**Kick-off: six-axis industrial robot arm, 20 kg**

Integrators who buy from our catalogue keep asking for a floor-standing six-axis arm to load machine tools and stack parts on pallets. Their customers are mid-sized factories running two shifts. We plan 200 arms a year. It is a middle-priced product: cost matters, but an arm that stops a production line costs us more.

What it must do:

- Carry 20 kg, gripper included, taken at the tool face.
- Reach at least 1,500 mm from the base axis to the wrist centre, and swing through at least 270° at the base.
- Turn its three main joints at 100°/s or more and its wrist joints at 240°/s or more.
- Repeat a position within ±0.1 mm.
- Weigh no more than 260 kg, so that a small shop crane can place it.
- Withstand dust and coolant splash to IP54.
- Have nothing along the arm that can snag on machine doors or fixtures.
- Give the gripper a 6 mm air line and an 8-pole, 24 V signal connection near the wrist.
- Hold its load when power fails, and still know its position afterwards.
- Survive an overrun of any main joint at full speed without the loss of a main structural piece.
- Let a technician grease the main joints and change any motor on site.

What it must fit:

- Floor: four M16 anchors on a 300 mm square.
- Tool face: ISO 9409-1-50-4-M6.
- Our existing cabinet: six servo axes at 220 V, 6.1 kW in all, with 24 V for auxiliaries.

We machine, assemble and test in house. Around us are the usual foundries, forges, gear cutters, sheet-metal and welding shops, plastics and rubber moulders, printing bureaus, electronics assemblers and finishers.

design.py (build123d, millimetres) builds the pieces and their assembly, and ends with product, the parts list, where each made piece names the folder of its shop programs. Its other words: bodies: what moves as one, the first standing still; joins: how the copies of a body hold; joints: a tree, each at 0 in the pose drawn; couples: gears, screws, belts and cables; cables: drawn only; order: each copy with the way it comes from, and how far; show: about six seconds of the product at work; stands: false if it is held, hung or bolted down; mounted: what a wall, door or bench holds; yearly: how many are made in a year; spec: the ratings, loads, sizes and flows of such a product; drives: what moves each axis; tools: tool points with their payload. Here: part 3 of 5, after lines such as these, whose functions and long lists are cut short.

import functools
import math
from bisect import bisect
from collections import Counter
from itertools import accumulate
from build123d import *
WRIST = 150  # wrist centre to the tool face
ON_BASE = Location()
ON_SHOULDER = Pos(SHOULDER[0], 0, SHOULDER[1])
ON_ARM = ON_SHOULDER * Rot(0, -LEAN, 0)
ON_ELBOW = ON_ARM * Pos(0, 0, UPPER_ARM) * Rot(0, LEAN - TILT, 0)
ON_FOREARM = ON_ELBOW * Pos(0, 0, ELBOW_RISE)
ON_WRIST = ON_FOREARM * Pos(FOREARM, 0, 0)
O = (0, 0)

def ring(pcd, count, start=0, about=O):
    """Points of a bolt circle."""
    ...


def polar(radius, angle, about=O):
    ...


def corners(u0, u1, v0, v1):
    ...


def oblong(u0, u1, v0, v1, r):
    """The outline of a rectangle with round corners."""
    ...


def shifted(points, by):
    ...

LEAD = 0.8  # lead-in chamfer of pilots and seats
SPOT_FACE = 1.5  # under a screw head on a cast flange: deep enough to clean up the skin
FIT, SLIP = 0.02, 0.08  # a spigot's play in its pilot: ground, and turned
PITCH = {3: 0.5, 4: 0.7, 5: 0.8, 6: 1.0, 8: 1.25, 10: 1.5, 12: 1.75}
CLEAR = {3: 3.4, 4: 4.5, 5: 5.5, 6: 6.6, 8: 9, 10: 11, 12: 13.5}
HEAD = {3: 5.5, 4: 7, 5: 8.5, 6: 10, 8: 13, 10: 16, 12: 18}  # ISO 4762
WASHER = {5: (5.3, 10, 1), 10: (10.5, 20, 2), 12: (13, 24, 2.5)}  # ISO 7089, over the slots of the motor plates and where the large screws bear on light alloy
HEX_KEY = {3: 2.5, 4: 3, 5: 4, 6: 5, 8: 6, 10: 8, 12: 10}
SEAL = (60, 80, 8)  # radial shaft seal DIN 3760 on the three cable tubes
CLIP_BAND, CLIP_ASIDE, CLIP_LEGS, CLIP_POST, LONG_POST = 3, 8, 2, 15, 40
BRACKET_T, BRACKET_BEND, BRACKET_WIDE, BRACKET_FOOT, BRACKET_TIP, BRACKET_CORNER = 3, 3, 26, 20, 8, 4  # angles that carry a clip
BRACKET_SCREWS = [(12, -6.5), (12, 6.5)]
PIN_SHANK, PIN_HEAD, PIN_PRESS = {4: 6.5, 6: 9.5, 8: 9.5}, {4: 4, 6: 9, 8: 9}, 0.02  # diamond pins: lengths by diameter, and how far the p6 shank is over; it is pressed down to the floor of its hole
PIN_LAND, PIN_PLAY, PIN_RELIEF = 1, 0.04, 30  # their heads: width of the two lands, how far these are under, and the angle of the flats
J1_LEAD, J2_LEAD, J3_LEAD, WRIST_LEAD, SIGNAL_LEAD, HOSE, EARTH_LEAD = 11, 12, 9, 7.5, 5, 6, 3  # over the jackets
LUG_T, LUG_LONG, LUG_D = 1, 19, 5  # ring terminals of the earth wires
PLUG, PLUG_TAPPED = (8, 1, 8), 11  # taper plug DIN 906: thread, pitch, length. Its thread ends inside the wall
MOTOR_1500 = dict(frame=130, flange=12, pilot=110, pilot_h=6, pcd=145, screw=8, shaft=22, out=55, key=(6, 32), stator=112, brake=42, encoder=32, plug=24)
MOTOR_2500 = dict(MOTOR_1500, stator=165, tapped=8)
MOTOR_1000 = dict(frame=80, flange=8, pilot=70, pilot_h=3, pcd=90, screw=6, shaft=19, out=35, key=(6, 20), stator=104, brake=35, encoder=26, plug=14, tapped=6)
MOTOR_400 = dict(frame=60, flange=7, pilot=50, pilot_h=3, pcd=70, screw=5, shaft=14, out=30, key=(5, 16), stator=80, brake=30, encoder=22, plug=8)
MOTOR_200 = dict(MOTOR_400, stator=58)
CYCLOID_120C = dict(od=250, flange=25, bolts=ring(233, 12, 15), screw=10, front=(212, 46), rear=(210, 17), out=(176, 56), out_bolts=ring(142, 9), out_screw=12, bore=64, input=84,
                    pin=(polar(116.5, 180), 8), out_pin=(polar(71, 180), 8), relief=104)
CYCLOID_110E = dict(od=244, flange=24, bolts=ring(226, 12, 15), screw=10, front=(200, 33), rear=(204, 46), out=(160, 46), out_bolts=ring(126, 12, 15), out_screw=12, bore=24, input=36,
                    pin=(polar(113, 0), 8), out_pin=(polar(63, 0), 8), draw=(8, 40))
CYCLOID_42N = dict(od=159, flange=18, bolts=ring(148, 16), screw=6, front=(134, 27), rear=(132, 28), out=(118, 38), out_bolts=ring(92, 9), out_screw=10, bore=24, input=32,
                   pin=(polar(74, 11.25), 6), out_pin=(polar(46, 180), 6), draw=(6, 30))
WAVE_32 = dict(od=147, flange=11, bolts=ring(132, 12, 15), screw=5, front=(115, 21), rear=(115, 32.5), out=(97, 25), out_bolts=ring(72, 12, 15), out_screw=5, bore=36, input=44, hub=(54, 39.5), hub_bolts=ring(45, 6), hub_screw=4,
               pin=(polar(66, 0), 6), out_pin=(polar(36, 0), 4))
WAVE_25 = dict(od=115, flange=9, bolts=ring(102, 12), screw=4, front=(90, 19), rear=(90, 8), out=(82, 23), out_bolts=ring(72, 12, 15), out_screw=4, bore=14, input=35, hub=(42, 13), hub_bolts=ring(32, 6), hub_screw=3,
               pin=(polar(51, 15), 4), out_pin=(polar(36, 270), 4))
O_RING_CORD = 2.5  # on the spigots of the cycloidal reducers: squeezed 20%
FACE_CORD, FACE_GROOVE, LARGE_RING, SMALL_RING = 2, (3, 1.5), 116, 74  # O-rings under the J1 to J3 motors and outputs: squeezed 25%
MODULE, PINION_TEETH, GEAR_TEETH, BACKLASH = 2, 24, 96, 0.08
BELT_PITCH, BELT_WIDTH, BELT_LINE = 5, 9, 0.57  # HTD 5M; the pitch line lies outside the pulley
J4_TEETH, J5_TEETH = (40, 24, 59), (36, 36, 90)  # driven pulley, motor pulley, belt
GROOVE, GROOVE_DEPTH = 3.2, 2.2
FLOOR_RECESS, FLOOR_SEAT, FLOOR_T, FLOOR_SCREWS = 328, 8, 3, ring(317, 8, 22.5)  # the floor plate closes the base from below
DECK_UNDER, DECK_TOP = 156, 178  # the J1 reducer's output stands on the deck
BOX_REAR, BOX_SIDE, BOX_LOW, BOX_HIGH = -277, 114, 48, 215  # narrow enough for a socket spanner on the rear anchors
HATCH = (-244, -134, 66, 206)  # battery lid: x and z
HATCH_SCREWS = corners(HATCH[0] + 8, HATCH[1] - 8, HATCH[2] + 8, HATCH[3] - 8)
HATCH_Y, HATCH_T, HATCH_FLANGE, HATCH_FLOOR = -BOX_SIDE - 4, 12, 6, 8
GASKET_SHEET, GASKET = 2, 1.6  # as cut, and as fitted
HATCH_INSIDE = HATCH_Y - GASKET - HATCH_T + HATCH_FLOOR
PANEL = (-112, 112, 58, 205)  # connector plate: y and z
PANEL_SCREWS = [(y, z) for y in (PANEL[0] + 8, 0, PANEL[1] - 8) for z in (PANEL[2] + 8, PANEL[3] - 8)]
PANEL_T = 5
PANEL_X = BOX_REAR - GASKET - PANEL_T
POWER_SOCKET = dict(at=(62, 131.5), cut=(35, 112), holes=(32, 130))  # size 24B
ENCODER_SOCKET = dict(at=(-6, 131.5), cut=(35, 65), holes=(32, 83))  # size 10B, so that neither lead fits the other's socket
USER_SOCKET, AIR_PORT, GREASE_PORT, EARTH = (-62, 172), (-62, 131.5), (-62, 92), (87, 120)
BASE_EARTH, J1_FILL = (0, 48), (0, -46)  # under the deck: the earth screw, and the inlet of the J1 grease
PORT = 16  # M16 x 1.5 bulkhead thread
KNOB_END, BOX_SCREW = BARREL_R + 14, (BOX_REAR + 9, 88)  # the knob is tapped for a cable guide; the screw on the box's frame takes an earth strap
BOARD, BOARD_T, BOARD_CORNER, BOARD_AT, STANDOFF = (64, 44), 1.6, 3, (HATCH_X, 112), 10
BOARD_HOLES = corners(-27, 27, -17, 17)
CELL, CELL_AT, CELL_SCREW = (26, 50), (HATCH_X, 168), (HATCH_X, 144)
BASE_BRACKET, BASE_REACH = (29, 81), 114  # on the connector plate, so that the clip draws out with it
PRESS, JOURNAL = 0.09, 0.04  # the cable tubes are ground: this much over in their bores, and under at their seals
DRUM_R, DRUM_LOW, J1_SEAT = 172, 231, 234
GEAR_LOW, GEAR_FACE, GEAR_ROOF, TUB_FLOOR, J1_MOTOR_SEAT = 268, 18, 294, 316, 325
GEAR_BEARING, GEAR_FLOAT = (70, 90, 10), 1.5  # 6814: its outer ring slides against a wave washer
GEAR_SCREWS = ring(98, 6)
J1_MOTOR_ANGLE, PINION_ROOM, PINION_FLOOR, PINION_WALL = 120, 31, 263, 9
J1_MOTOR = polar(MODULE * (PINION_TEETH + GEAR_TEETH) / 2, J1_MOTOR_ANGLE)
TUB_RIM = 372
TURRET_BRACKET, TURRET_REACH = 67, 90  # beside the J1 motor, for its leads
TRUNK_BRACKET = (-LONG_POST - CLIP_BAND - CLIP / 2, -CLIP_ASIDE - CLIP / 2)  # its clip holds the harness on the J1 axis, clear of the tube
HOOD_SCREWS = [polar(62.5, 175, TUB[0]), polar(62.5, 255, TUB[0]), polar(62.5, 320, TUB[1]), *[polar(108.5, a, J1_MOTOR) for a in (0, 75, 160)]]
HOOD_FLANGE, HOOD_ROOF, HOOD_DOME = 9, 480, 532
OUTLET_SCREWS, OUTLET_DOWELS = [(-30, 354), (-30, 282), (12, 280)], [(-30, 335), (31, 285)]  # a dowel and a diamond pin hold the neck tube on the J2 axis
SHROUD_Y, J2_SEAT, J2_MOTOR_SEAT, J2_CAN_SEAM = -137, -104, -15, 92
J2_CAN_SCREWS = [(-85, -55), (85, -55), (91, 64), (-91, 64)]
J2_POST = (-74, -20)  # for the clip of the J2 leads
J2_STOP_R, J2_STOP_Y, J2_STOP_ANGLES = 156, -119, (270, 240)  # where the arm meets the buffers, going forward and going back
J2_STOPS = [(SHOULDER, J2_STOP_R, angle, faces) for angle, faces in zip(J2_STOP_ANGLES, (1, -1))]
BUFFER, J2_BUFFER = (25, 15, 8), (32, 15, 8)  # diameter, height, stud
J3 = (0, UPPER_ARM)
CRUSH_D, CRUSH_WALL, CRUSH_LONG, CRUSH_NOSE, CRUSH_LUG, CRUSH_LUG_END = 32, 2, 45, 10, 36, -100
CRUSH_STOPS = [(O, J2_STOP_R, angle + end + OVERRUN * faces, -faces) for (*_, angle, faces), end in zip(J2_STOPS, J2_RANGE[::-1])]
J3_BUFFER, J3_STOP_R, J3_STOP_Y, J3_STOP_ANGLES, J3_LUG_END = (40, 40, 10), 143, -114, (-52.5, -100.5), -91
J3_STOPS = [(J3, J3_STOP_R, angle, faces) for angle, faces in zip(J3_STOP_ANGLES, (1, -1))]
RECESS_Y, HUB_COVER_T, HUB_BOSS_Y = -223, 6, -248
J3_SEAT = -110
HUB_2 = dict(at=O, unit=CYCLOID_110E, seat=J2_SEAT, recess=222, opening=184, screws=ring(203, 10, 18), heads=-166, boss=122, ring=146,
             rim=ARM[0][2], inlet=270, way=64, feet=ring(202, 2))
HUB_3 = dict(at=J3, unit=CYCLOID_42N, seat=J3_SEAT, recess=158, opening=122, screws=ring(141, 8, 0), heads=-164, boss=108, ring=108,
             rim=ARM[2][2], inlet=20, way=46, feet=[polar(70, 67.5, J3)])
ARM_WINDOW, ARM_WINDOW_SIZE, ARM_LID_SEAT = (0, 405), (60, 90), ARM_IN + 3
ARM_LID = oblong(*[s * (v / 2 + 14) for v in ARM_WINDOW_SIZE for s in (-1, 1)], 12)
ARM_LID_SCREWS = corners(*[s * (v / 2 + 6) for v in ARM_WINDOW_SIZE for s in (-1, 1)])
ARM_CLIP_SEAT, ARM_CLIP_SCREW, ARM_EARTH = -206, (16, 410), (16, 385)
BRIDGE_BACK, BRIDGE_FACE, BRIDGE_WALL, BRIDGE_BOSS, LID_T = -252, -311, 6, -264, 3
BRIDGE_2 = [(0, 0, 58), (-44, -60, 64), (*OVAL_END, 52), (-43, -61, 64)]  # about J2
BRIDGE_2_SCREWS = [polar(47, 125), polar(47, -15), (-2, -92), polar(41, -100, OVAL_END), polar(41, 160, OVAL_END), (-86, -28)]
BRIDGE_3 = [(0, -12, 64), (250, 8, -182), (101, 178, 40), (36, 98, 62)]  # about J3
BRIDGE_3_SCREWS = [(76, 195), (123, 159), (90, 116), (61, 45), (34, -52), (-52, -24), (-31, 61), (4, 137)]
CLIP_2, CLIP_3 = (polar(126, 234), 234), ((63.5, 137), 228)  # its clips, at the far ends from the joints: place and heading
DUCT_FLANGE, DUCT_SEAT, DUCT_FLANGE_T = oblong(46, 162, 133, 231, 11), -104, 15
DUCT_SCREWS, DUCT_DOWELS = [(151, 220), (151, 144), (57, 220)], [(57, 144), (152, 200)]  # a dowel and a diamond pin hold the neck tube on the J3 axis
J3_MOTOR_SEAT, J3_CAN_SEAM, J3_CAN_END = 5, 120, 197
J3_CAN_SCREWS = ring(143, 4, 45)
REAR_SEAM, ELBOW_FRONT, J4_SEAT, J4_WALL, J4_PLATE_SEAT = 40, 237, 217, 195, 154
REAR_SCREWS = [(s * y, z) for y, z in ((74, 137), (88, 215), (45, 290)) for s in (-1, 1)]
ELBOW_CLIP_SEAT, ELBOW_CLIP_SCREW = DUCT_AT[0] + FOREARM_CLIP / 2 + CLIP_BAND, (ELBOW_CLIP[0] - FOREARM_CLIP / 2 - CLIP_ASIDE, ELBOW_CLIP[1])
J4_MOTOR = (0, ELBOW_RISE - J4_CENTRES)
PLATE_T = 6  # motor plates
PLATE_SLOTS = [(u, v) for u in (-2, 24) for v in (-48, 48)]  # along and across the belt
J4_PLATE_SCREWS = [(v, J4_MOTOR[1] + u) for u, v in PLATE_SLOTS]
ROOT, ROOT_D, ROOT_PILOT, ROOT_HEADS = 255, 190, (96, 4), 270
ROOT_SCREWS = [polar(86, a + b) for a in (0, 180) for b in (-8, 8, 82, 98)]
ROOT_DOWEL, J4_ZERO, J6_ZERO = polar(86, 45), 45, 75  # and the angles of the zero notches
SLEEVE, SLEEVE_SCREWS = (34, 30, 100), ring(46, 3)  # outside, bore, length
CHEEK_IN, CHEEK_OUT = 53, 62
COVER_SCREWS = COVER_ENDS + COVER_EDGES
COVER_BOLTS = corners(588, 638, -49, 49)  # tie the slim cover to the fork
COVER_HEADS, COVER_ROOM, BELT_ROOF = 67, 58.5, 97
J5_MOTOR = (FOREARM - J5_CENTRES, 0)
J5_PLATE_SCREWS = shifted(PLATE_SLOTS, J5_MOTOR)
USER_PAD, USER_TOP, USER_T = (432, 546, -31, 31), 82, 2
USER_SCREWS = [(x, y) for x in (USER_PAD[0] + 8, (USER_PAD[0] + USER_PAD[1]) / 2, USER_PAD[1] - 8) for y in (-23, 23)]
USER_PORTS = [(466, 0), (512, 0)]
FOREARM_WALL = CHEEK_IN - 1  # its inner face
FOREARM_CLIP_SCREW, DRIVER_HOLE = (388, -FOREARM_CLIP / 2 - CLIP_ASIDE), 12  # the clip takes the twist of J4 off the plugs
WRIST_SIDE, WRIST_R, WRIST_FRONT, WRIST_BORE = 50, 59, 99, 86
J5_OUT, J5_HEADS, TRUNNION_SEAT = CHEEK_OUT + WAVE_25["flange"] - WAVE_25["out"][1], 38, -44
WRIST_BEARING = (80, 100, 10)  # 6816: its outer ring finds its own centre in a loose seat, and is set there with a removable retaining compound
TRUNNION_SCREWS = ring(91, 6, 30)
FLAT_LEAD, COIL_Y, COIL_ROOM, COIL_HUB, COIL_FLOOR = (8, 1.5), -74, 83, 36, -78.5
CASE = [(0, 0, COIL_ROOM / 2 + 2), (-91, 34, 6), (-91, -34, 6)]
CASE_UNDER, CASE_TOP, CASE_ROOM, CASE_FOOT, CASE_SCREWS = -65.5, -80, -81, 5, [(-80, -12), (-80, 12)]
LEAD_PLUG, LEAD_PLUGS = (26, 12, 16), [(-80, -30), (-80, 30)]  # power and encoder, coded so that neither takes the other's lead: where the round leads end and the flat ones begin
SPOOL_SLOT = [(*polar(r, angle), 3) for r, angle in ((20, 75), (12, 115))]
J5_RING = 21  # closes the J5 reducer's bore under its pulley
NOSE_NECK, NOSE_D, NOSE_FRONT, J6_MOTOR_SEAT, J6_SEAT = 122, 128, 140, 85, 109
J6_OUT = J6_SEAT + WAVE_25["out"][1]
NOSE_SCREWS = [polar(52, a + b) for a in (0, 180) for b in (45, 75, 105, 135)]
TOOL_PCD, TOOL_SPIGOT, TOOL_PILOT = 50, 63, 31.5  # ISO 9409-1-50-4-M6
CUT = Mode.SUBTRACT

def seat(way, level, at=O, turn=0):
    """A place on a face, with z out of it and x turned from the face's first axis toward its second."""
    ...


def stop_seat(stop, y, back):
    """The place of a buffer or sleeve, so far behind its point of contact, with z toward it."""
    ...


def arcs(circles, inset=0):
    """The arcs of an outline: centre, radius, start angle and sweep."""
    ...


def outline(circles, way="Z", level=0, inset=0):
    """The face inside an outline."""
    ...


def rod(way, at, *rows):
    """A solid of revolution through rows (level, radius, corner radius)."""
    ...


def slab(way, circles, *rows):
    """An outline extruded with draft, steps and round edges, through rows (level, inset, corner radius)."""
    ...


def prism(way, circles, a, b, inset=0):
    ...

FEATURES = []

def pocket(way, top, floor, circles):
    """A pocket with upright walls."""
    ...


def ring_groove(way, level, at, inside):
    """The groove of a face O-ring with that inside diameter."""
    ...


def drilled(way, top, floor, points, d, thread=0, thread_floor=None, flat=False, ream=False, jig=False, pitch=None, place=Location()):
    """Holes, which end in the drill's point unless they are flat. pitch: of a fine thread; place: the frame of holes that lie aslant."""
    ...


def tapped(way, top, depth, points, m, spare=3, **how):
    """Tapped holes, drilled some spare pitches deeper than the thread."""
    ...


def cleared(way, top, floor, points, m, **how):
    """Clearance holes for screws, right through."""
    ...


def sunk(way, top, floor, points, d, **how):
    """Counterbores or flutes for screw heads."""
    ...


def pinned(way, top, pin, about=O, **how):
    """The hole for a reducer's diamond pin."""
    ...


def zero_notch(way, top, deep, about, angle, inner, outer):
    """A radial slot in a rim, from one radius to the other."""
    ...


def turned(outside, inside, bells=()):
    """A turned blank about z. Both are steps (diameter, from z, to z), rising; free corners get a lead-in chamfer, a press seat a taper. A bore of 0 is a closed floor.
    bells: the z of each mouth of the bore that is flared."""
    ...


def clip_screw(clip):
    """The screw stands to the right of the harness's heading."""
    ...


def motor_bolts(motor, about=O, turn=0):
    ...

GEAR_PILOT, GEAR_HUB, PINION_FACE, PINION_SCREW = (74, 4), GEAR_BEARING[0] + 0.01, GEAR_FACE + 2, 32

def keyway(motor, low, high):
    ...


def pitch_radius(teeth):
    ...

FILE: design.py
def pulley_grooves(teeth, low, high):
    """HTD 5M grooves, the first on +x; round-bottomed with straight sides."""
    floor = pitch_radius(teeth) - BELT_LINE - GROOVE_DEPTH + GROOVE / 2
    return [prism("Z", [(*polar(r, 360 * k / teeth), GROOVE / 2) for r in (floor, floor + 3)], low, high) for k in range(teeth)]


PULLEY_WIDE, PULLEY_PILOT = 13, 3


def driven_pulley(teeth, unit, through):
    """Its pilot, at z = 0, goes over the reducer's input hub. Where nothing passes through, it closes the reducer's bore on an O-ring."""
    m = unit["hub_screw"]
    with BuildPart() as pulley:
        turned([(round(2 * (pitch_radius(teeth) - BELT_LINE), 2), 0, PULLEY_WIDE)], [(unit["hub"][0], 0, PULLEY_PILOT), (through, PULLEY_PILOT, PULLEY_WIDE)])
        cleared("+Z", PULLEY_WIDE, PULLEY_PILOT, unit["hub_bolts"], m)
        if not through:
            ring_groove("-Z", PULLEY_PILOT, O, J5_RING)
        if m == 3:
            sunk("+Z", PULLEY_WIDE, PULLEY_WIDE - m, unit["hub_bolts"], 6.5)
        add(pulley_grooves(teeth, -1, PULLEY_WIDE + 1), mode=CUT)
    return pulley.part


def make_j4_pulley():
    return driven_pulley(J4_TEETH[0], WAVE_32, WAVE_32["bore"])


def make_j5_pulley():
    return driven_pulley(J5_TEETH[0], WAVE_25, 0)


TRUNNION_START, TRUNNION_SHOULDER, TRUNNION_LONG, TRUNNION_D = TRUNNION_SEAT + 4, 12, 28, WRIST_BEARING[0] + 0.01
TRUNNION_SPIGOT, TRUNNION_BORE, TRUNNION_LEDGE, CLAMP_T = WAVE_25["out"][0] - FIT, 64, 3, 2
CLIP_GROOVE = (76.5, CHEEK_OUT + TRUNNION_START, CHEEK_OUT + TRUNNION_START + 2.65)  # DIN 471, 80 mm. The reducer takes all thrust, so a short end serves, and leaves room for the J6 leads


def make_trunnion():
    """Carries the wrist in the J5 support bearing; the J6 cables pass through it."""
    with BuildPart() as trunnion:
        turned([(TRUNNION_SPIGOT, 0, 4), (98, 4, 8), (84, 8, TRUNNION_SHOULDER), (TRUNNION_D, TRUNNION_SHOULDER, TRUNNION_LONG)],
               [(TRUNNION_BORE - 8, 0, TRUNNION_LEDGE), (TRUNNION_BORE, TRUNNION_LEDGE, TRUNNION_LONG)], bells=[TRUNNION_LONG])
        add(rod("Z", O, (CLIP_GROOVE[1], 45), (CLIP_GROOVE[2], 45)) - rod("Z", O, (0, CLIP_GROOVE[0] / 2), (TRUNNION_LONG, CLIP_GROOVE[0] / 2)), mode=CUT)
        cleared("+Z", 8, 4, TRUNNION_SCREWS, 3)
    return trunnion.part


SPOOL_START, SPOOL_FLANGE = TRUNNION_START - TRUNNION_LEDGE - CLAMP_T, 1.5


def make_lead_spool():
    """Turns with the wrist and winds the flat J6 leads; its flange keeps them off the trunnion. The laminate stays tight in the steel, cold or warm."""
    end, top = TRUNNION_LONG - TRUNNION_START + SPOOL_START, SPOOL_START - COIL_FLOOR - 0.5
    with BuildPart() as spool:
        turned([(TRUNNION_BORE + PRESS, 0, end), (COIL_ROOM - 1, end, end + SPOOL_FLANGE), (COIL_HUB, end + SPOOL_FLANGE, top)], [(TRUNNION_BORE - 8, 0, end - 3), (COIL_HUB - 5, end - 3, top)])
        pocket("+Z", top, end + SPOOL_FLANGE, SPOOL_SLOT)
    return spool.part


def make_lead_case():
    """Holds the coil of the J6 leads and their two plugs, on the fork's cheek about J5."""
    (long, wide, _), (x, z), play = LEAD_PLUG, LEAD_PLUGS[1], 0.3
    with BuildPart() as case:
        add(slab("Y", CASE, (CASE_TOP, 0, 1), (-CHEEK_OUT, 0)))
        add(prism("Y", oblong(-WRIST_BEARING[1] / 2 - 2, 60, -60, 60, 2), CASE_UNDER, 1 - CHEEK_OUT), mode=CUT)  # clear of the bearing and its circlip
        rooms = [[(*O, COIL_ROOM / 2)], oblong(x + long / 2 + 2, -54, -z - 4, z + 4, 3), oblong(-60, -20, -z - 3, 3 - z, 1)]
        for u, v in LEAD_PLUGS:
            rooms += [oblong(u - long / 2 - play, u + long / 2 + play, v - wide / 2 - play, v + wide / 2 + play, 0.5), oblong(u - long, u + long / 2 + 8, v - 3.9, v + 3.9, 1)]
        add([prism("Y", room, COIL_FLOOR, 1 - CHEEK_OUT) for room in rooms], mode=CUT)
        add([rod("Y", p, (CASE_TOP - 1, 4), (-CHEEK_OUT - CASE_FOOT, 4), (-CHEEK_OUT - CASE_FOOT, CLEAR[4] / 2), (1 - CHEEK_OUT, CLEAR[4] / 2)) for p in CASE_SCREWS], mode=CUT)
    return case.part


def make_crush_sleeve():
    """Folds up in a crash of J2, while its screw backs out through the lug."""
    hollow = CRUSH_LONG - CRUSH_NOSE
    with BuildPart() as sleeve:
        turned([(CRUSH_D, 0, CRUSH_LONG)], [(CRUSH_D - 2 * CRUSH_WALL, 0, hollow), (0, hollow, CRUSH_LONG)])
        tapped("+Z", CRUSH_LONG, CRUSH_NOSE + 3, [O], 8, spare=1.6, jig=True)
    return sleeve.part


NOSE_HEADS = J6_SEAT - 5.5


def make_nose():
    """Carries the J6 motor behind it and the J6 reducer in front."""
    back, face = WRIST_FRONT - J6_MOTOR_SEAT, J6_SEAT - J6_MOTOR_SEAT
    floor = face - WAVE_25["rear"][1] - 1
    with BuildPart() as nose:
        turned([(WRIST_BORE - SLIP, 0, back), (NOSE_NECK, back, back + 3), (NOSE_D, back + 3, face)], [(MOTOR_200["pilot"], 0, floor), (WAVE_25["rear"][0], floor, face)])
        tapped("+Z", face, face - back + 2, WAVE_25["bolts"], 4)
        cleared("+Z", face, back, NOSE_SCREWS, 5)
        sunk("+Z", face, NOSE_HEADS - J6_MOTOR_SEAT, NOSE_SCREWS, 9.5)
        tapped("+Z", floor, floor + 2, motor_bolts(MOTOR_200), 5)
        pinned("+Z", face, WAVE_25["pin"])
    return nose.part


CAP_START, CAP_HEADS = J6_SEAT + 0.3, J6_SEAT + 22


def make_nose_cap():
    """Clamps the J6 reducer's flange and shrouds it."""
    step, high = J6_SEAT + WAVE_25["flange"] - CAP_START, NOSE_FRONT - CAP_START
    with BuildPart() as cap:
        turned([(NOSE_D, 0, high - 2), (NOSE_D - 3, high - 2, high)], [(WAVE_25["od"] + 1, 0, step), (WAVE_25["front"][0], step, high)])
        cleared("+Z", high, step, WAVE_25["bolts"], 4)
        sunk("+Z", high, CAP_HEADS - CAP_START, WAVE_25["bolts"], 7.5)
        zero_notch("+Z", high, 1.5, O, J6_ZERO, 43, 52)
    return cap.part


TOOL_START, TOOL_HEADS = J6_OUT - 3, NOSE_FRONT - 4.5


def make_tool_flange():
    """ISO 9409-1-50-4-M6."""
    disc, face = NOSE_FRONT - TOOL_START, WRIST - TOOL_START
    with BuildPart() as flange:
        turned([(88, 0, disc), (TOOL_SPIGOT - FIT, disc, face)], [(WAVE_25["out"][0], 0, J6_OUT - TOOL_START), (TOOL_PILOT, J6_OUT - TOOL_START, face)])
        cleared("+Z", disc, 3, WAVE_25["out_bolts"], 4)
        sunk("+Z", disc, TOOL_HEADS - TOOL_START, WAVE_25["out_bolts"], 7.5)
        tapped("+Z", face, 10, ring(TOOL_PCD, 4, 45), 6)
        drilled("+Z", face, face - 9, [polar(TOOL_PCD / 2, 90)], 6, ream=True)
        drilled("+Z", disc, 1, [WAVE_25["out_pin"][0]], WAVE_25["out_pin"][1], ream=True)
        zero_notch("+Z", disc, 1.5, O, J6_ZERO, 44.5, 52)
    return flange.part


# ================================================================ flat pieces, each lying on z = 0
def flat_piece(circles, thickness, holes=(), windows=(), taps=()):
    """holes: (points, d); windows: outlines; taps: (points, thread), drilled and tapped after cutting."""
    with BuildPart() as piece:
        with BuildSketch():
            add(outline(circles))
            for points, d in holes:
                with Locations(*points):
                    Circle(d / 2, mode=CUT)
            for window in windows:
                add(outline(window), mode=CUT)
        extrude(amount=thickness)
        FEATURES.append(dict(kind="blank", face=piece.faces().sort_by(Axis.Z)[0], thickness=thickness))
        for points, m in taps:
            tapped("+Z", thickness, thickness + 2 * PITCH[m], points, m, jig=True)
    return piece.part


def inset(circles, by):
    return [(u, v, r - by) for u, v, r in circles]

def make_shoulder_lid():
    return flat_piece(inset(BRIDGE_2, 2), LID_T, [(BRIDGE_2_SCREWS, CLEAR[5])])


def make_elbow_lid():
    return flat_piece(inset(BRIDGE_3, 2), LID_T, [(BRIDGE_3_SCREWS, CLEAR[5])])


def make_arm_lid():
    """Covers the harness clip in the upper arm."""
    return flat_piece(ARM_LID, LID_T, [(ARM_LID_SCREWS, CLEAR[5])])


SOCKETS = [POWER_SOCKET, ENCODER_SOCKET]
SOCKET_SCREWS = [p for socket in SOCKETS for p in shifted(corners(*[s * v / 2 for v in socket["holes"] for s in (-1, 1)]), socket["at"])]


def make_connector_plate():
    cuts = [shifted(oblong(*[s * v / 2 for v in socket["cut"] for s in (-1, 1)], 2), socket["at"]) for socket in SOCKETS]
    taps = [(SOCKET_SCREWS, 4), ([EARTH, *shifted([p[::-1] for p in BRACKET_SCREWS], BASE_BRACKET)], 5)]
    return flat_piece(oblong(*PANEL, 8), PANEL_T, [(PANEL_SCREWS, CLEAR[5]), ([USER_SOCKET, AIR_PORT, GREASE_PORT], PORT + 0.3)], cuts, taps)


def make_floor_plate():
    return flat_piece([(*O, FLOOR_RECESS / 2 - 1)], FLOOR_T, [(FLOOR_SCREWS, CLEAR[4])])


def make_panel_gasket():
    return flat_piece(oblong(*PANEL, 8), GASKET_SHEET, [(PANEL_SCREWS, CLEAR[5])], [inset(oblong(*PANEL, 22), 15)])


def make_lid_gasket():
    return flat_piece(oblong(*HATCH, 8), GASKET_SHEET, [(HATCH_SCREWS, CLEAR[5])], [inset(oblong(*HATCH, 22), 15)])


def make_motor_plate():
    """The J4 or J5 motor slides with it, along x, to tension the belt."""
    slots = [[(u - 3, v, 3), (u + 3, v, 3)] for u, v in PLATE_SLOTS]
    edge = [(-6, -48, 9), (27, -48, 9), (27, 48, 9), (-6, 48, 9), (-26, 26, 7), (-26, -26, 7)]
    return flat_piece(edge, PLATE_T, [([O], MOTOR_400["pilot"] + 0.4)], slots, [(motor_bolts(MOTOR_400), 5)])


def make_user_plate():
    return flat_piece(oblong(*USER_PAD, 8), USER_T, [(USER_SCREWS, CLEAR[4]), (USER_PORTS, PORT + 0.3)])


def make_lead_clamp():
    """Grips the J6 leads in the trunnion, ahead of their plugs. It is slit to each slot with a knife, closes on them as it is pressed in, and is held by the spool."""
    plugs, (wide, thick) = [motor_plug(MOTOR_200, encoder) for encoder in (False, True)], FLAT_LEAD
    slots = [[(J6_MOTOR_SEAT + z + s * (wide - thick) / 2, -y, thick / 2) for s in (-1, 1)] for _, _, y, z, _ in plugs]
    return flat_piece([(*O, TRUNNION_BORE / 2 + 0.5)], CLAMP_T, windows=slots)


def bracket(reach):
    """A bent angle. Its foot lies on z = 0 and the back of its leg on x = 0; a clip is screwed to the leg at the height reach."""
    t, high = BRACKET_T, reach + BRACKET_TIP
    with BuildPart() as angle:
        with BuildSketch(Plane.XZ) as profile:
            Polygon((0, 0), (BRACKET_FOOT, 0), (BRACKET_FOOT, t), (t, t), (t, high), (0, high), align=None)
            for corner, r in ((0, BRACKET_BEND + t), (t, BRACKET_BEND)):
                fillet(profile.vertices().sort_by_distance((corner, corner, 0))[0], r)
        extrude(amount=BRACKET_WIDE / 2, both=True)
        fillet(angle.edges().filter_by(Axis.Z).group_by(Axis.X)[-1] + angle.edges().filter_by(Axis.X).group_by(Axis.Z)[-1], BRACKET_CORNER)
        FEATURES.append(dict(kind="angle", high=high))
        cleared("+Z", t, 0, BRACKET_SCREWS, 5, jig=True)
        tapped("+X", t, t + 2, [(0, reach)], 5, jig=True)
    return angle.part


def make_base_bracket():
    return bracket(BASE_REACH)


def make_turret_bracket():
    return bracket(TURRET_REACH)


def make_battery_board():
    """Feeds the encoders from the backup cell."""
    return flat_piece(oblong(*[s * v / 2 for v in BOARD for s in (-1, 1)], BOARD_CORNER), BOARD_T, [(BOARD_HOLES, 3.2)])


# ================================================================ bought pieces
def disc(d, low, high, at=O):
    return rod("Z", at, (low, d / 2), (high, d / 2))


def collar(outside, inside, low, high):
    return disc(outside, low, high) - disc(inside, low - 1, high + 1)


def block(x0, x1, y0, y1, z0, z1):
    return Solid.make_box(x1 - x0, y1 - y0, z1 - z0, Plane((x0, y0, z0)))


def hexagon(flats, low, high):
    return Solid.extrude(Face(Wire.make_polygon([(*p, low) for p in ring(flats / math.cos(math.pi / 6), 6)])), (0, 0, high - low))


@functools.cache
def make_screw(m, length):
    """ISO 4762."""
    with BuildPart() as screw:
        add(rod("Z", O, (-length, m / 2 - 0.4), (0.4 - length, m / 2), (0, m / 2), (0, HEAD[m] / 2), (0.9 * m, HEAD[m] / 2), (m, HEAD[m] / 2 - 0.1 * m)))
        add(hexagon(HEX_KEY[m], 0.45 * m, m), mode=CUT)
    return screw.part


@functools.cache
def make_set_screw(m, length):
    """ISO 4026."""
    with BuildPart() as screw:
        add(rod("Z", O, (-length, m / 2 - 0.6), (0.6 - length, m / 2), (0, m / 2)))
        add(hexagon(m / 2, -0.4 * length, 0), mode=CUT)
    return screw.part


def make_plug():
    m, pitch, length = PLUG
    edge = 0.6 * pitch
    with BuildPart() as plug:
        # the thread tapers 1 to 16 and wedges tight; like its hole, it is drawn at the gauge diameter
        add(rod("Z", O, (-length, m / 2 - edge), (edge - length, m / 2), (-edge, m / 2), (0, m / 2 - edge)))
        add(hexagon(m / 2, -length / 2, 0), mode=CUT)
    return plug.part


def make_lead_plug():
    """A latched plug in its socket, along x; it lies on z = 0."""
    long, wide, high = LEAD_PLUG
    return prism("Z", oblong(-long / 2, long / 2, -wide / 2, wide / 2, 1), 0, high)


def make_dowel(d, length):
    """ISO 2338."""
    return rod("Z", O, (0, 0.4 * d), (0.1 * d, d / 2), (length - 0.1 * d, d / 2), (length, 0.4 * d))


def make_diamond_pin(d):
    """The round shank lies below z = 0. The head bears on two lands, on y: it clocks a piece, and leaves the centring to a pilot or a dowel."""
    shank, head, over, under, slope = PIN_SHANK[d], PIN_HEAD[d], (d + PIN_PRESS) / 2, (d - PIN_PLAY) / 2, math.tan(math.radians(PIN_RELIEF))
    tip = math.sqrt(under ** 2 - (PIN_LAND / 2) ** 2) + PIN_LAND / 2 / slope
    with BuildPart() as pin:
        add(rod("Z", O, (-shank, 0.4 * d), (0.1 * d - shank, over), (0, over), (0, under), (head - 1, under), (head, under - 0.6)))
        with BuildSketch():
            Circle(2 * d)
            Polygon((tip * slope, 0), (0, tip), (-tip * slope, 0), (0, -tip), align=None, mode=CUT)
        extrude(amount=head, mode=CUT)
    return pin.part


def o_ring_groove(d, z):
    return collar(d + 2, d - 4, z - 1.65, z + 1.65)


def make_o_ring(d):
    """In a groove of a spigot of diameter d."""
    return Solid.make_torus((d - 4 + O_RING_CORD) / 2, O_RING_CORD / 2)


def make_face_ring(inside):
    return Solid.make_torus((inside + FACE_CORD) / 2, FACE_CORD / 2)


def make_washer(m):
    inside, outside, thick = WASHER[m]
    return collar(outside, inside, 0, thick)


def make_earth_lug():
    """A crimped ring terminal: its eye lies on z = 0, and the wire leaves along x."""
    with BuildPart() as lug:
        add(prism("Z", [(0, 0, 5), (10, 0, LUG_D / 2 - 0.5)], 0, LUG_T))
        add(rod("X", (0, LUG_D / 2 + 0.2), (9, LUG_D / 2), (LUG_LONG, LUG_D / 2)))
        add(disc(5.3, 0, LUG_T), mode=CUT)
    return lug.part


def motor_section(motor, low, high):
    """Square, with the corners relieved for the screws."""
    half, clear = motor["frame"] / 2, HEAD[motor["screw"]] / 2 + 1
    return prism("Z", oblong(-half, half, -half, half, 2), low, high).cut(*[prism("Z", [(*p, clear), (1.4 * p[0], 1.4 * p[1], 3 * clear)], low - 1, high + 1) for p in motor_bolts(motor)])


def motor_plug(motor, encoder):
    """The keyed plug on a motor's +x side: from x, to x, its middle y and z, and half its size."""
    half = 0.11 * motor["frame"]
    x = motor["frame"] * (0.43 if encoder else 0.5)
    z = -motor["stator"] - (motor["brake"] + motor["encoder"] / 2 if encoder else motor["brake"] / 2)
    return x - 0.05 * motor["frame"], motor["frame"] / 2 + motor["plug"] - (10 if encoder and motor["plug"] > 20 else 0), (-1 if encoder else 1) * 1.25 * half, z, half


def plug_body(motor, encoder):
    x0, x1, y, z, half = motor_plug(motor, encoder)
    return prism("X", oblong(y - half, y + half, z - half, z + half, half / 3), x0, x1)


def make_stator(motor):
    """The flange face lies on z = 0, the shaft points up."""
    half = motor["frame"] / 2
    with BuildPart() as stator:
        add(prism("Z", oblong(-half, half, -half, half, half / 5), -motor["flange"], 0))
        add(motor_section(motor, -motor["stator"], -motor["flange"]))
        add(rod("Z", O, (0, motor["pilot"] / 2 - FIT / 2), (motor["pilot_h"] - 0.5, motor["pilot"] / 2 - FIT / 2), (motor["pilot_h"], motor["pilot"] / 2 - 0.5)))
        add([disc(CLEAR[motor["screw"]], -motor["flange"], 0, p) for p in motor_bolts(motor)], mode=CUT)
        add(disc(half + 1, 8 - motor["stator"], -motor["flange"] - 6), mode=CUT)
        add(disc(motor["shaft"] + 6.1, -motor["stator"], motor["pilot_h"]), mode=CUT)
    return stator.part


def key_place(motor):
    """The middle of the key's underside."""
    return Pos(motor["shaft"] / 2 - motor["key"][0] / 2 - 0.5, 0, motor["out"] - 3 - motor["key"][1] / 2)


def make_key(motor):
    """DIN 6885 A, rising along x."""
    wide, long = motor["key"]
    return prism("X", [(0, s * (long - wide) / 2, wide / 2) for s in (-1, 1)], 0, wide)


def shaft_threads(motor):
    return [(motor["tapped"], O, motor["out"], motor["out"] - 2.5 * motor["tapped"])] if "tapped" in motor else []


def make_rotor(motor):
    shaft, step = motor["shaft"] / 2 - FIT / 2, motor["shaft"] / 2 + 3
    with BuildPart() as rotor:
        add(rod("Z", O, (-motor["stator"] - motor["brake"] - 10, 4), (-motor["stator"] - motor["brake"], 4), (-motor["stator"] - motor["brake"], step), (motor["pilot_h"] + 2, step), (motor["pilot_h"] + 2, shaft), (motor["out"] - 0.5, shaft), (motor["out"], shaft - 0.5)))
        add(disc(motor["frame"] / 2, 8.1 - motor["stator"], -motor["flange"] - 6.1))
        add(key_place(motor) * make_key(motor), mode=CUT)
        add([disc(m, end, start) for m, _, start, end in shaft_threads(motor)], mode=CUT)
    return rotor.part


def make_brake(motor):
    low = -motor["stator"] - motor["brake"]
    with BuildPart() as brake:
        add(motor_section(motor, low, -motor["stator"]))
        add(plug_body(motor, False))
        add(disc(motor["shaft"] + 6.5, low, 0), mode=CUT)
    return brake.part


def make_encoder(motor):
    top = -motor["stator"] - motor["brake"]
    with BuildPart() as encoder:
        add(rod("Z", O, (top - motor["encoder"], 0.43 * motor["frame"], 3), (top, 0.43 * motor["frame"])))
        add(plug_body(motor, True))
        add(rod("Z", O, (top - 11, 4.5), (top - 0.5, 4.5), (top - 0.5, motor["shaft"]), (top, motor["shaft"])), mode=CUT)
    return encoder.part


def make_reducer_case(unit):
    """The flange's seat lies on z = 0, the output looks up. Teeth, discs and bearings are not drawn."""
    (front, high), (rear, low), out = unit["front"], unit["rear"], unit["out"][0]
    front, rear = front / 2 - FIT / 2, rear / 2 - FIT / 2
    with BuildPart() as case:
        add(rod("Z", O, (-low, rear - LEAD), (LEAD - low, rear), (0, rear), (0, unit["od"] / 2), (unit["flange"], unit["od"] / 2), (unit["flange"], front), (high - LEAD, front), (high, front - LEAD)))
        add([disc(CLEAR[unit["screw"]], 0, unit["flange"], p) for p in unit["bolts"]], mode=CUT)
        add(disc(unit["pin"][1], 0, unit["flange"], unit["pin"][0]), mode=CUT)
        if "hub" in unit:
            add(rod("Z", O, (-low, unit["input"] / 2 + 0.1), (2, unit["input"] / 2 + 0.1), (2, out / 2 + 0.05), (high, out / 2 + 0.05)), mode=CUT)
        else:
            add(rod("Z", O, (-low, out / 2 + 0.05), (0, out / 2 + 0.05), (0, out / 2 + 5.05), (unit["flange"], out / 2 + 5.05), (unit["flange"], out / 2 + 0.05), (high, out / 2 + 0.05)), mode=CUT)
            add(o_ring_groove(2 * rear + FIT, -8), mode=CUT)
    return case.part


def output_threads(unit):
    face, m = unit["out"][1], unit["out_screw"]
    return [(m, p, face, face - 2 * m) for p in unit["out_bolts"]]


def make_reducer_output(unit):
    (d, face), low = unit["out"], unit["rear"][1]
    r, nose = d / 2 - FIT / 2, [(face - 0.5, d / 2 - FIT / 2), (face, d / 2 - 0.5)]
    with BuildPart() as output:
        if "hub" in unit:
            add(rod("Z", O, (2.1, r), *nose))
        else:  # the carrier, in its two main bearings
            add(rod("Z", O, (-low, r), (0.05, r), (0.05, r + 5), (unit["flange"] - 0.05, r + 5), (unit["flange"] - 0.05, r), *nose))
        add(disc(unit["input"] + 0.2, -low, face - (4 if "hub" in unit else 20)), mode=CUT)
        if unit["bore"] > 20:
            add(disc(unit["bore"], -low, face), mode=CUT)
        add([disc(m, end, start, p) for m, p, start, end in output_threads(unit)], mode=CUT)
        at, pin = unit["out_pin"]
        add(disc(pin, face - (PIN_HEAD[pin] + 0.5 if "hub" in unit else PIN_SHANK[pin]), face, at), mode=CUT)
        if "relief" in unit:  # the face is sunk inside its bolt circle, and lets the grease in
            add(disc(unit["relief"], face - 4, face), mode=CUT)
    return output.part


def hub_threads(unit):
    low, m = -unit["hub"][1], unit["hub_screw"]
    return [(m, p, low, low + 2 * m + 1) for p in unit["hub_bolts"]]


def make_wave_generator(unit):
    d, low = unit["hub"]
    with BuildPart() as shaft:
        add(rod("Z", O, (-low, d / 2 - 0.5), (0.5 - low, d / 2 - FIT / 2), (-unit["rear"][1] - 0.1, d / 2 - FIT / 2), (-unit["rear"][1] - 0.1, unit["input"] / 2), (unit["out"][1] - 4.1, unit["input"] / 2)))
        add([disc(m, start, end, p) for m, p, start, end in hub_threads(unit)], mode=CUT)
        add(disc(unit["bore"], -low, unit["out"][1]), mode=CUT)
        if unit["bore"] == MOTOR_200["shaft"]:
            add(keyway(MOTOR_200, -low, unit["out"][1]), mode=CUT)
    return shaft.part


def draw_seat(unit, motor):
    """Of the draw bolt's head, above the motor's flange: two diameters of the bolt go into the shaft."""
    m, length = unit["draw"]
    return motor["out"] + length - 2 * m


def make_input_gear(unit, motor, gap):
    """The keyed input of a cycloidal reducer, which its bolt draws against the shaft's shoulder; gap: from the reducer's seat to the motor's."""
    low, high, m, head = motor["pilot_h"] + 2 - gap, unit["out"][1] - 22, unit["draw"][0], draw_seat(unit, motor) - gap
    with BuildPart() as gear:
        add(disc(unit["input"], low, high))
        add(rod("Z", O, (low, CLEAR[m] / 2), (head, CLEAR[m] / 2), (head, HEAD[m] / 2 + 1), (high, HEAD[m] / 2 + 1)), mode=CUT)
        add(disc(motor["shaft"], low, motor["out"] + 1 - gap), mode=CUT)
        add(keyway(motor, low, motor["out"] + 1 - gap), mode=CUT)
    return gear.part


J1_INPUT_FACE = J1_SEAT - GEAR_LOW
J1_INPUT_THREADS = [(6, p, J1_INPUT_FACE, J1_INPUT_FACE + 12) for p in GEAR_SCREWS]


def make_input_sleeve():
    """The hollow input of the J1 reducer, with a flange for the centre gear."""
    unit, face = CYCLOID_120C, J1_INPUT_FACE
    with BuildPart() as sleeve:
        add(rod("Z", O, (face - GEAR_PILOT[1], (GEAR_PILOT[0] - FIT) / 2), (face, (GEAR_PILOT[0] - FIT) / 2), (face, 58), (face + 14, 58), (face + 14, unit["input"] / 2), (unit["out"][1] - 20.1, unit["input"] / 2)))
        add([disc(m, start, end, p) for m, p, start, end in J1_INPUT_THREADS], mode=CUT)
        add(disc(unit["bore"], face - 5, unit["out"][1]), mode=CUT)
    return sleeve.part


PULLEY_HUB, PULLEY_TEETH_AT = 8, 15


def make_motor_pulley(teeth):
    """Flanged and keyed, with a set screw over the key; the hub's end lies on z = 0."""
    r, low, high = pitch_radius(teeth) - BELT_LINE, PULLEY_TEETH_AT - 5.5, PULLEY_TEETH_AT + 5.5
    with BuildPart() as pulley:
        add(rod("Z", O, (0, 14), (PULLEY_HUB, 14), (PULLEY_HUB, r + 2.5), (low, r + 2.5), (low, r), (high, r), (high, r + 2.5), (high + 1.5, r + 2.5)))
        add(pulley_grooves(teeth, low, high), mode=CUT)
        add(disc(MOTOR_400["shaft"], 0, high + 2), mode=CUT)
        add(keyway(MOTOR_400, 0, high + 2), mode=CUT)
        add(rod("X", (0, PULLEY_HUB / 2), (0, 2), (15, 2)), mode=CUT)
    return pulley.part


def make_belt(teeth, centres):
    """Round the driven pulley at the origin and the motor pulley on -x, with its middle on z = 0."""
    big, small, count = teeth
    path = outline([(0, 0, pitch_radius(big)), (-centres, 0, pitch_radius(small))])
    sides = arcs([(0, 0, pitch_radius(big)), (-centres, 0, pitch_radius(small))])
    run = (path.outer_wire().length - sum(r * math.radians(sweep) for _, r, _, sweep in sides)) / 2

    def on_belt(s, inward):
        s = (s + sides[0][1] * math.radians(sides[0][3]) / 2) % path.outer_wire().length
        for centre, r, start, sweep in sides:
            arc = r * math.radians(sweep)
            if s <= arc + run:
                angle = start + math.degrees(min(s, arc) / r)
                return polar(max(s - arc, 0), angle + 90, polar(r - inward, angle, centre))
            s -= arc + run

    tooth = [(-1.4, BELT_LINE), (-1.3, BELT_LINE + 1.1), (-0.6, BELT_LINE + 1.9), (0.6, BELT_LINE + 1.9), (1.3, BELT_LINE + 1.1), (1.4, BELT_LINE)]
    inside = Wire.make_polygon([(*on_belt(k * BELT_PITCH + s, inward), -BELT_WIDTH / 2) for k in range(count) for s, inward in tooth])
    back = outline([(0, 0, pitch_radius(big)), (-centres, 0, pitch_radius(small))], "Z", -BELT_WIDTH / 2, -1.2)
    return Solid.extrude(Face(back.outer_wire(), [inside]), (0, 0, BELT_WIDTH))


def make_bearing_ring(size, outer):
    """The balls are drawn with the inner ring, as one band that runs in the outer ring's race."""
    d, od, wide = size
    split, race, low, high = od - (od - d) / 3, od - (od - d) / 5, 0.3 * wide, 0.7 * wide
    return collar(od, split, 0, wide) - disc(race, low, high) if outer else collar(split - 0.1, d, 0, wide) + collar(race - 0.1, d, low + 0.02, high - 0.02)


def make_wave_washer():
    """Five waves, 3 high when free; drawn as the room that it is pressed into."""
    return collar(GEAR_BEARING[1] - 0.5, GEAR_BEARING[1] - 6, 0, GEAR_FLOAT)


def make_shaft_seal():
    d, od, wide = SEAL
    return collar(od, d - JOURNAL, 0, wide) - collar(od - 4, d + 4, 2, wide + 1)


def make_circlip():
    return collar(87, CLIP_GROOVE[0], 0, 2.5) - block(0, 50, -3, 3, -1, 4)


def make_buffer(size):
    """A rubber buffer with a stud below z = 0."""
    d, high, m = size
    return rod("Z", O, (-1.4 * m, m / 2), (0, m / 2), (0, d / 2), (high, d / 2 - 0.5, 2.5), (high, d / 3), (high - 2, d / 3 - 1))


def make_socket(size):
    """Latched bulkhead connector with its insert; the flange lies on z = 0."""
    insert, flange, hood = size["cut"][1] / 2 - 0.5, size["holes"][1] / 2 + 5, size["cut"][1] / 2 + 3.5
    with BuildPart() as socket:
        add(prism("Z", oblong(-21.5, 21.5, -flange, flange, 4), 0, 4))
        add(prism("Z", oblong(-21.5, 21.5, -hood, hood, 5), 4, 28))
        add(prism("Z", oblong(-17, 17, -insert, insert, 3), -18, 0))
        add([prism("Y", [(0, 13, 5), (-24, 26, 4)], s * hood, s * (hood + 1.5)) for s in (-1, 1)])  # latch
        add(rod("Y", (-26, 27), (-hood - 1, 3), (hood + 1, 3)))
        add(prism("Z", oblong(-17.5, 17.5, -insert, insert, 3), 16, 28), mode=CUT)
        add([disc(CLEAR[4], 0, 4, p) for p in corners(*[s * v / 2 for v in size["holes"] for s in (-1, 1)])], mode=CUT)
    return socket.part


def make_bulkhead(mouth):
    """A round panel fitting: a socket, or a push-in union for air."""
    with BuildPart() as fitting:
        add(hexagon(19, 0, 3))
        add(rod("Z", O, (-14, PORT / 2), (0, PORT / 2), (0, 7.5), (5, 7.5)))
        add(disc(mouth, -15 if mouth < 8 else -6, 6), mode=CUT)
    return fitting.part


def make_grease_union():
    """A bulkhead union with a cone nipple DIN 71412 outside."""
    return make_bulkhead(HOSE) + rod("Z", O, (4, 5), (9, 5), (11, 2.2), (13, 3.25), (15, 2))


def make_hose_fitting():
    """Straight, with its M6 thread below z = 0."""
    return hexagon(12, 0, 16) + disc(6, -6, 0) - disc(HOSE, 4, 17) - disc(3, -7, 5)


def make_panel_nut():
    return hexagon(19, 0, 3) - disc(PORT, -1, 4)


def make_standoff(m, high):
    return hexagon(2 * HEX_KEY[m], 0, high) + disc(m, -m - 1, 0) - disc(m, high - 7, high + 1)


def make_harness_clip(d):
    """Its foot lies on z = 0 with the hole at the origin; the harness runs along x, on the side of +y."""
    high, aside = d / 2 + CLIP_BAND, d / 2 + CLIP_ASIDE
    with BuildPart() as clip:
        add(rod("X", (aside, high), (-6, high), (6, high)))
        add(prism("Z", [(0, 0, 6), (3, aside - 3, 3), (-3, aside - 3, 3)], 0, CLIP_LEGS))
        add(rod("X", (aside, high), (-7, d / 2), (7, d / 2)), mode=CUT)
        add(disc(CLEAR[5], 0, CLIP_LEGS), mode=CUT)
    return clip.part


def make_cell():
    return rod("X", O, (-CELL[1] / 2, CELL[0] / 2, 1), (CELL[1] / 2, CELL[0] / 2, 1))


def make_cell_clip():
    """A P-clip: its foot lies on z = 0 with the hole at the origin."""
    reach, r = CELL_AT[1] - CELL_SCREW[1], CELL[0] / 2
    with BuildPart() as clip:
        add(rod("X", (reach, r + 1), (-6, r + 1), (6, r + 1)))
        add(block(-6, 6, -5, reach, 0, 2))
        add(rod("X", (reach, r + 1), (-7, r), (7, r)), mode=CUT)
        add(disc(CLEAR[3], 0, 2), mode=CUT)
    return clip.part


# ================================================================ where things sit
LINKS = {"base": ON_BASE, "turret": ON_BASE, "upper arm": ON_ARM, "elbow": ON_ELBOW, "forearm": ON_FOREARM, "wrist": ON_WRIST, "flange": ON_WRIST}
AT_J1, AT_J2, AT_J3 = seat("-Z", J1_SEAT), ON_SHOULDER * seat("-Y", J2_SEAT), ON_ELBOW * seat("-Y", J3_SEAT)
AT_J4, AT_J5, AT_J6 = ON_FOREARM * seat("+X", J4_SEAT), ON_WRIST * seat("-Y", CHEEK_OUT + WAVE_25["flange"]), ON_WRIST * seat("+X", J6_SEAT)
AT_J2_OUT, AT_J3_OUT = ON_ARM * seat("-Y", J2_SEAT), ON_ARM * seat("-Y", J3_SEAT, J3)
AT_M1 = seat("-Z", J1_MOTOR_SEAT, J1_MOTOR, J1_MOTOR_ANGLE + 180)
AT_M2, AT_M3 = ON_SHOULDER * seat("-Y", J2_MOTOR_SEAT, O, 90), ON_ELBOW * seat("-Y", J3_MOTOR_SEAT, O, 90)
AT_M4, AT_M5 = ON_ELBOW * seat("+X", J4_PLATE_SEAT - PLATE_T, J4_MOTOR, 180), ON_FOREARM * seat("+Y", CHEEK_OUT, J5_MOTOR, 180)
AT_M6 = ON_WRIST * seat("+X", J6_MOTOR_SEAT, O, 180)
AT_PINION = seat("+Z", GEAR_LOW - 1, J1_MOTOR, J1_MOTOR_ANGLE + 180 + 180 / PINION_TEETH)
AT_R1 = AT_M1 * Rot(0, 0, -180 / PINION_TEETH)  # the rotor, turned into mesh
AT_R4 = AT_M4 * Rot(0, 0, 180 / J4_TEETH[1])
AT_R5 = AT_M5
AT_PULLEY_4 = ON_FOREARM * seat("-X", J4_SEAT - WAVE_32["hub"][1] + PULLEY_PILOT, O, 90)
AT_PULLEY_5 = AT_J5 * seat("-Z", PULLEY_PILOT - WAVE_25["hub"][1])
ON_SHAFT_4, ON_SHAFT_5 = Pos(0, 0, 11), Pos(0, 0, 10)  # the motor pulleys
BELT_4, BELT_5 = J4_PLATE_SEAT - PLATE_T + 11 + PULLEY_TEETH_AT, CHEEK_OUT + 10 + PULLEY_TEETH_AT
AT_BOARD = seat("+Y", HATCH_INSIDE + STANDOFF, BOARD_AT)
AT_HUBS = [ON_ARM * seat("-Y", RECESS_Y, hub["at"]) for hub in (HUB_2, HUB_3)]
ON_PANEL = Plane.YZ.offset(PANEL_X)
AT_BASE_BRACKET = seat("+X", PANEL_X + PANEL_T, BASE_BRACKET, 90)
AT_TURRET_BRACKET = seat("+Z", J1_MOTOR_SEAT, polar(TURRET_BRACKET, J1_MOTOR_ANGLE + 180, J1_MOTOR), J1_MOTOR_ANGLE + 180)
AT_BASE_CLIP = AT_BASE_BRACKET * seat("+X", BRACKET_T, (0, BASE_REACH), -90)
AT_TRUNK_BRACKET = seat("+Z", TUB_FLOOR, TRUNK_BRACKET, 180)
AT_TRUNK_POST = AT_TRUNK_BRACKET * seat("-X", 0, (0, TURRET_REACH), -90)
AT_ELBOW_CLIP = ON_ELBOW * seat("-X", ELBOW_CLIP_SEAT, ELBOW_CLIP_SCREW, 90)
AT_SLEEVES = [ON_ARM * stop_seat(stop, J2_STOP_Y, CRUSH_LONG) for stop in CRUSH_STOPS]
AT_J2_BUFFERS = [stop_seat(stop, J2_STOP_Y, J2_BUFFER[1]) for stop in J2_STOPS]
AT_J3_BUFFERS = [ON_ARM * stop_seat(stop, J3_STOP_Y, J3_BUFFER[1]) for stop in J3_STOPS]
AT_POST = ON_SHOULDER * seat("+Y", J2_MOTOR_SEAT, J2_POST, -90)
AT_LEAD_CLIPS = [AT_TURRET_BRACKET * seat("+X", BRACKET_T, (0, TURRET_REACH), 90), AT_POST * Pos(0, 0, CLIP_POST)]
AT_FILL, AT_ARM_LID = seat("-Z", DECK_UNDER, J1_FILL), ON_ARM * seat("+Y", ARM_LID_SEAT, ARM_WINDOW)
AT_FOREARM_POST = ON_FOREARM * seat("-Y", FOREARM_WALL, FOREARM_CLIP_SCREW)
AT_LUGS = [seat("+X", PANEL_X + PANEL_T, EARTH, 90), seat("-Z", DECK_UNDER, BASE_EARTH, 180), ON_ARM * seat("+Y", ARM_CLIP_SEAT, ARM_EARTH, -90)]
IN_GROOVE, SQUEEZED = Pos(0, 0, FACE_GROOVE[1] / 2), Pos(0, 0, (GASKET - GASKET_SHEET) / 2)
AT_CLIPS = [*[link * seat("-Y", BRIDGE_BOSS, clip_screw(clip), clip[1]) for link, clip in ((ON_SHOULDER, CLIP_2), (ON_ELBOW, CLIP_3))], ON_ARM * seat("+Y", ARM_CLIP_SEAT, ARM_CLIP_SCREW, -90),
            AT_TRUNK_POST * Pos(0, 0, LONG_POST)]


def on(link, way, level, points):
    return [link * seat(way, level, p) for p in points]


AT_WASHERS = {hub["unit"]["out_screw"]: on(ON_ARM, "-Y", hub["heads"], shifted(hub["unit"]["out_bolts"], hub["at"])) for hub in (HUB_2, HUB_3)}
AT_J4_SLOTS, AT_J5_SLOTS = on(ON_ELBOW, "-X", J4_PLATE_SEAT - PLATE_T, J4_PLATE_SCREWS), on(ON_FOREARM, "+Y", CHEEK_OUT + PLATE_T, J5_PLATE_SCREWS)
AT_WASHERS[5] = AT_J4_SLOTS + AT_J5_SLOTS

# Every set of screws: body, thread, length, and the seats of the heads. They are class 12.9 and set with thread locker; the earth screws are set dry,
# and those of the J2 and J3 outputs, which stand in the grease, with sealant under their washers.
SCREWS = {
    "J1 output": ("base", 12, 40, on(ON_BASE, "-Z", DECK_UNDER, CYCLOID_120C["out_bolts"])),
    "connector plate": ("base", 5, 16, on(ON_BASE, "-X", PANEL_X, PANEL_SCREWS)),
    "sockets": ("base", 4, 8, on(ON_BASE, "-X", PANEL_X - 4, SOCKET_SCREWS)),
    "plate earth": ("base", 5, 6, on(AT_LUGS[0], "+Z", LUG_T, [O])),
    "base earth": ("base", 5, 8, on(AT_LUGS[1], "+Z", LUG_T, [O])),
    "box earth": ("base", 5, 6, on(ON_BASE, "-Y", -BOX_SIDE - 6, [BOX_SCREW])),
    "battery lid": ("base", 5, 16, on(ON_BASE, "-Y", HATCH_Y - GASKET - HATCH_FLANGE + SPOT_FACE, HATCH_SCREWS)),
    "board": ("base", 3, 6, on(ON_BASE, "+Y", HATCH_INSIDE + STANDOFF + BOARD_T, shifted(BOARD_HOLES, BOARD_AT))),
    "cell clip": ("base", 3, 6, on(ON_BASE, "+Y", HATCH_INSIDE + 2, [CELL_SCREW])),
    "base bracket": ("base", 5, 8, on(AT_BASE_BRACKET, "+Z", BRACKET_T, BRACKET_SCREWS)),
    "base clip": ("base", 5, 6, on(AT_BASE_CLIP, "+Z", CLIP_LEGS, [O])),
    "floor plate": ("base", 4, 8, on(ON_BASE, "-Z", FLOOR_SEAT - FLOOR_T, FLOOR_SCREWS)),
    "J1 case": ("turret", 10, 45, on(AT_J1, "+Z", CYCLOID_120C["flange"], CYCLOID_120C["bolts"])),
    "centre gear": ("J1 input", 6, 25, on(ON_BASE, "+Z", GEAR_LOW + GEAR_FACE, GEAR_SCREWS)),
    "J1 motor": ("turret", 8, 25, on(AT_M1, "-Z", -MOTOR_1500["flange"], motor_bolts(MOTOR_1500))),
    "turret bracket": ("turret", 5, 8, on(AT_TURRET_BRACKET, "+Z", BRACKET_T, BRACKET_SCREWS)),
    "J1 lead clip": ("turret", 5, 6, on(AT_LEAD_CLIPS[0], "+Z", CLIP_LEGS, [O])),
    "trunk bracket": ("turret", 5, 8, on(AT_TRUNK_BRACKET, "+Z", BRACKET_T, BRACKET_SCREWS)),
    "trunk clip": ("turret", 5, 8, on(AT_CLIPS[3], "+Z", CLIP_LEGS, [O])),
    "J2 lead clip": ("turret", 5, 8, on(AT_LEAD_CLIPS[1], "+Z", CLIP_LEGS, [O])),
    "hood": ("turret", 6, 18, on(ON_BASE, "+Z", TUB_RIM + HOOD_FLANGE - SPOT_FACE, HOOD_SCREWS)),
    "J2 case": ("turret", 10, 45, on(AT_J2, "+Z", CYCLOID_110E["flange"], CYCLOID_110E["bolts"])),
    "J2 motor": ("turret", 8, 25, on(AT_M2, "-Z", -MOTOR_2500["flange"], motor_bolts(MOTOR_2500))),
    "J2 input gear": ("J2 rotor", *CYCLOID_110E["draw"], on(AT_M2, "+Z", draw_seat(CYCLOID_110E, MOTOR_2500), [O])),
    "shoulder can": ("turret", 6, 22, on(ON_SHOULDER, "+Y", J2_CAN_SEAM + 12, J2_CAN_SCREWS)),

    "shoulder bridge": ("turret", 6, 20, on(ON_BASE, "-Y", BRIDGE_BOSS + SPOT_FACE, OUTLET_SCREWS)),
    "shoulder clip": ("turret", 5, 8, on(AT_CLIPS[0], "+Z", CLIP_LEGS, [O])),
    "shoulder lid": ("turret", 5, 12, on(ON_SHOULDER, "-Y", BRIDGE_FACE - LID_T, BRIDGE_2_SCREWS)),
    "J2 output": ("upper arm", 12, 35, [at * seat("+Z", WASHER[12][2]) for at in AT_WASHERS[12]]),
    "J3 output": ("upper arm", 10, 30, [at * seat("+Z", WASHER[10][2]) for at in AT_WASHERS[10]]),
    "arm earth": ("upper arm", 5, 8, on(AT_LUGS[2], "+Z", LUG_T, [O])),
    "crush sleeves": ("upper arm", 8, 80, [at * seat("-Z", -CRUSH_LUG) for at in AT_SLEEVES]),
    "arm clip": ("upper arm", 5, 8, on(AT_CLIPS[2], "+Z", CLIP_LEGS, [O])),
    "arm lid": ("upper arm", 5, 10, on(AT_ARM_LID, "+Z", LID_T, ARM_LID_SCREWS)),
    "hub covers": ("upper arm", 5, 16, [at * seat("+Z", HUB_COVER_T, p) for at, hub in zip(AT_HUBS, (HUB_2, HUB_3)) for p in hub["screws"]]),
    "J3 case": ("elbow", 6, 30, on(AT_J3, "+Z", CYCLOID_42N["flange"], CYCLOID_42N["bolts"])),
    "J3 motor": ("elbow", 6, 18, on(AT_M3, "-Z", -MOTOR_1000["flange"], motor_bolts(MOTOR_1000))),
    "J3 input gear": ("J3 rotor", *CYCLOID_42N["draw"], on(AT_M3, "+Z", draw_seat(CYCLOID_42N, MOTOR_1000), [O])),
    "elbow can": ("elbow", 6, 22, on(ON_ELBOW, "+Y", J3_CAN_SEAM + 10, J3_CAN_SCREWS)),
    "elbow bridge": ("elbow", 6, 25, on(ON_ELBOW, "-Y", DUCT_SEAT - DUCT_FLANGE_T + SPOT_FACE, DUCT_SCREWS)),
    "elbow clip": ("elbow", 5, 8, on(AT_CLIPS[1], "+Z", CLIP_LEGS, [O])),
    "J4 clip": ("elbow", 5, 8, on(AT_ELBOW_CLIP, "+Z", CLIP_LEGS, [O])),
    "elbow lid": ("elbow", 5, 12, on(ON_ELBOW, "-Y", BRIDGE_FACE - LID_T, BRIDGE_3_SCREWS)),
    "J4 case": ("elbow", 5, 20, on(AT_J4, "+Z", WAVE_32["flange"], WAVE_32["bolts"])),
    "J4 pulley": ("J4 input", 4, 16, on(AT_PULLEY_4, "+Z", PULLEY_WIDE, WAVE_32["hub_bolts"])),
    "J4 motor": ("elbow", 5, 12, on(AT_M4, "-Z", -MOTOR_400["flange"], motor_bolts(MOTOR_400))),
    "J4 plate": ("elbow", 5, 16, [at * seat("+Z", WASHER[5][2]) for at in AT_J4_SLOTS]),
    "rear cover": ("elbow", 5, 20, on(ON_ELBOW, "-X", REAR_SEAM - 10, REAR_SCREWS)),
    "J4 output": ("forearm", 5, 25, on(ON_FOREARM, "+X", ROOT + ROOT_PILOT[1], WAVE_32["out_bolts"])),
    "sleeve": ("forearm", 3, 10, on(ON_FOREARM, "+X", ROOT + ROOT_PILOT[1] + 3, SLEEVE_SCREWS)),
    "forearm": ("forearm", 6, 30, on(ON_FOREARM, "+X", ROOT_HEADS, ROOT_SCREWS)),
    "forearm clip": ("forearm", 5, 8, on(AT_FOREARM_POST, "+Z", LONG_POST + CLIP_LEGS, [O])),
    "J5 case": ("forearm", 4, 16, on(AT_J5, "-Z", 0, WAVE_25["bolts"])),
    "J5 pulley": ("J5 input", 3, 12, on(AT_PULLEY_5, "+Z", PULLEY_WIDE - 3, WAVE_25["hub_bolts"])),
    "J5 motor": ("forearm", 5, 12, on(AT_M5, "-Z", -MOTOR_400["flange"], motor_bolts(MOTOR_400))),
    "J5 plate": ("forearm", 5, 16, [at * seat("+Z", WASHER[5][2]) for at in AT_J5_SLOTS]),
    "cable cover": ("forearm", 4, 12, on(ON_FOREARM, "-Y", -COVER_HEADS, COVER_SCREWS)),
    "lead case": ("forearm", 4, 12, on(ON_WRIST, "-Y", -CHEEK_OUT - CASE_FOOT, CASE_SCREWS)),
    "cable cover ties": ("forearm", 6, 20, on(ON_FOREARM, "-Y", -73, COVER_BOLTS)),
    "belt cover": ("forearm", 4, 12, on(ON_FOREARM, "+Y", COVER_HEADS, COVER_SCREWS)),
    "user plate": ("forearm", 4, 8, on(ON_FOREARM, "+Z", USER_TOP + USER_T, USER_SCREWS)),
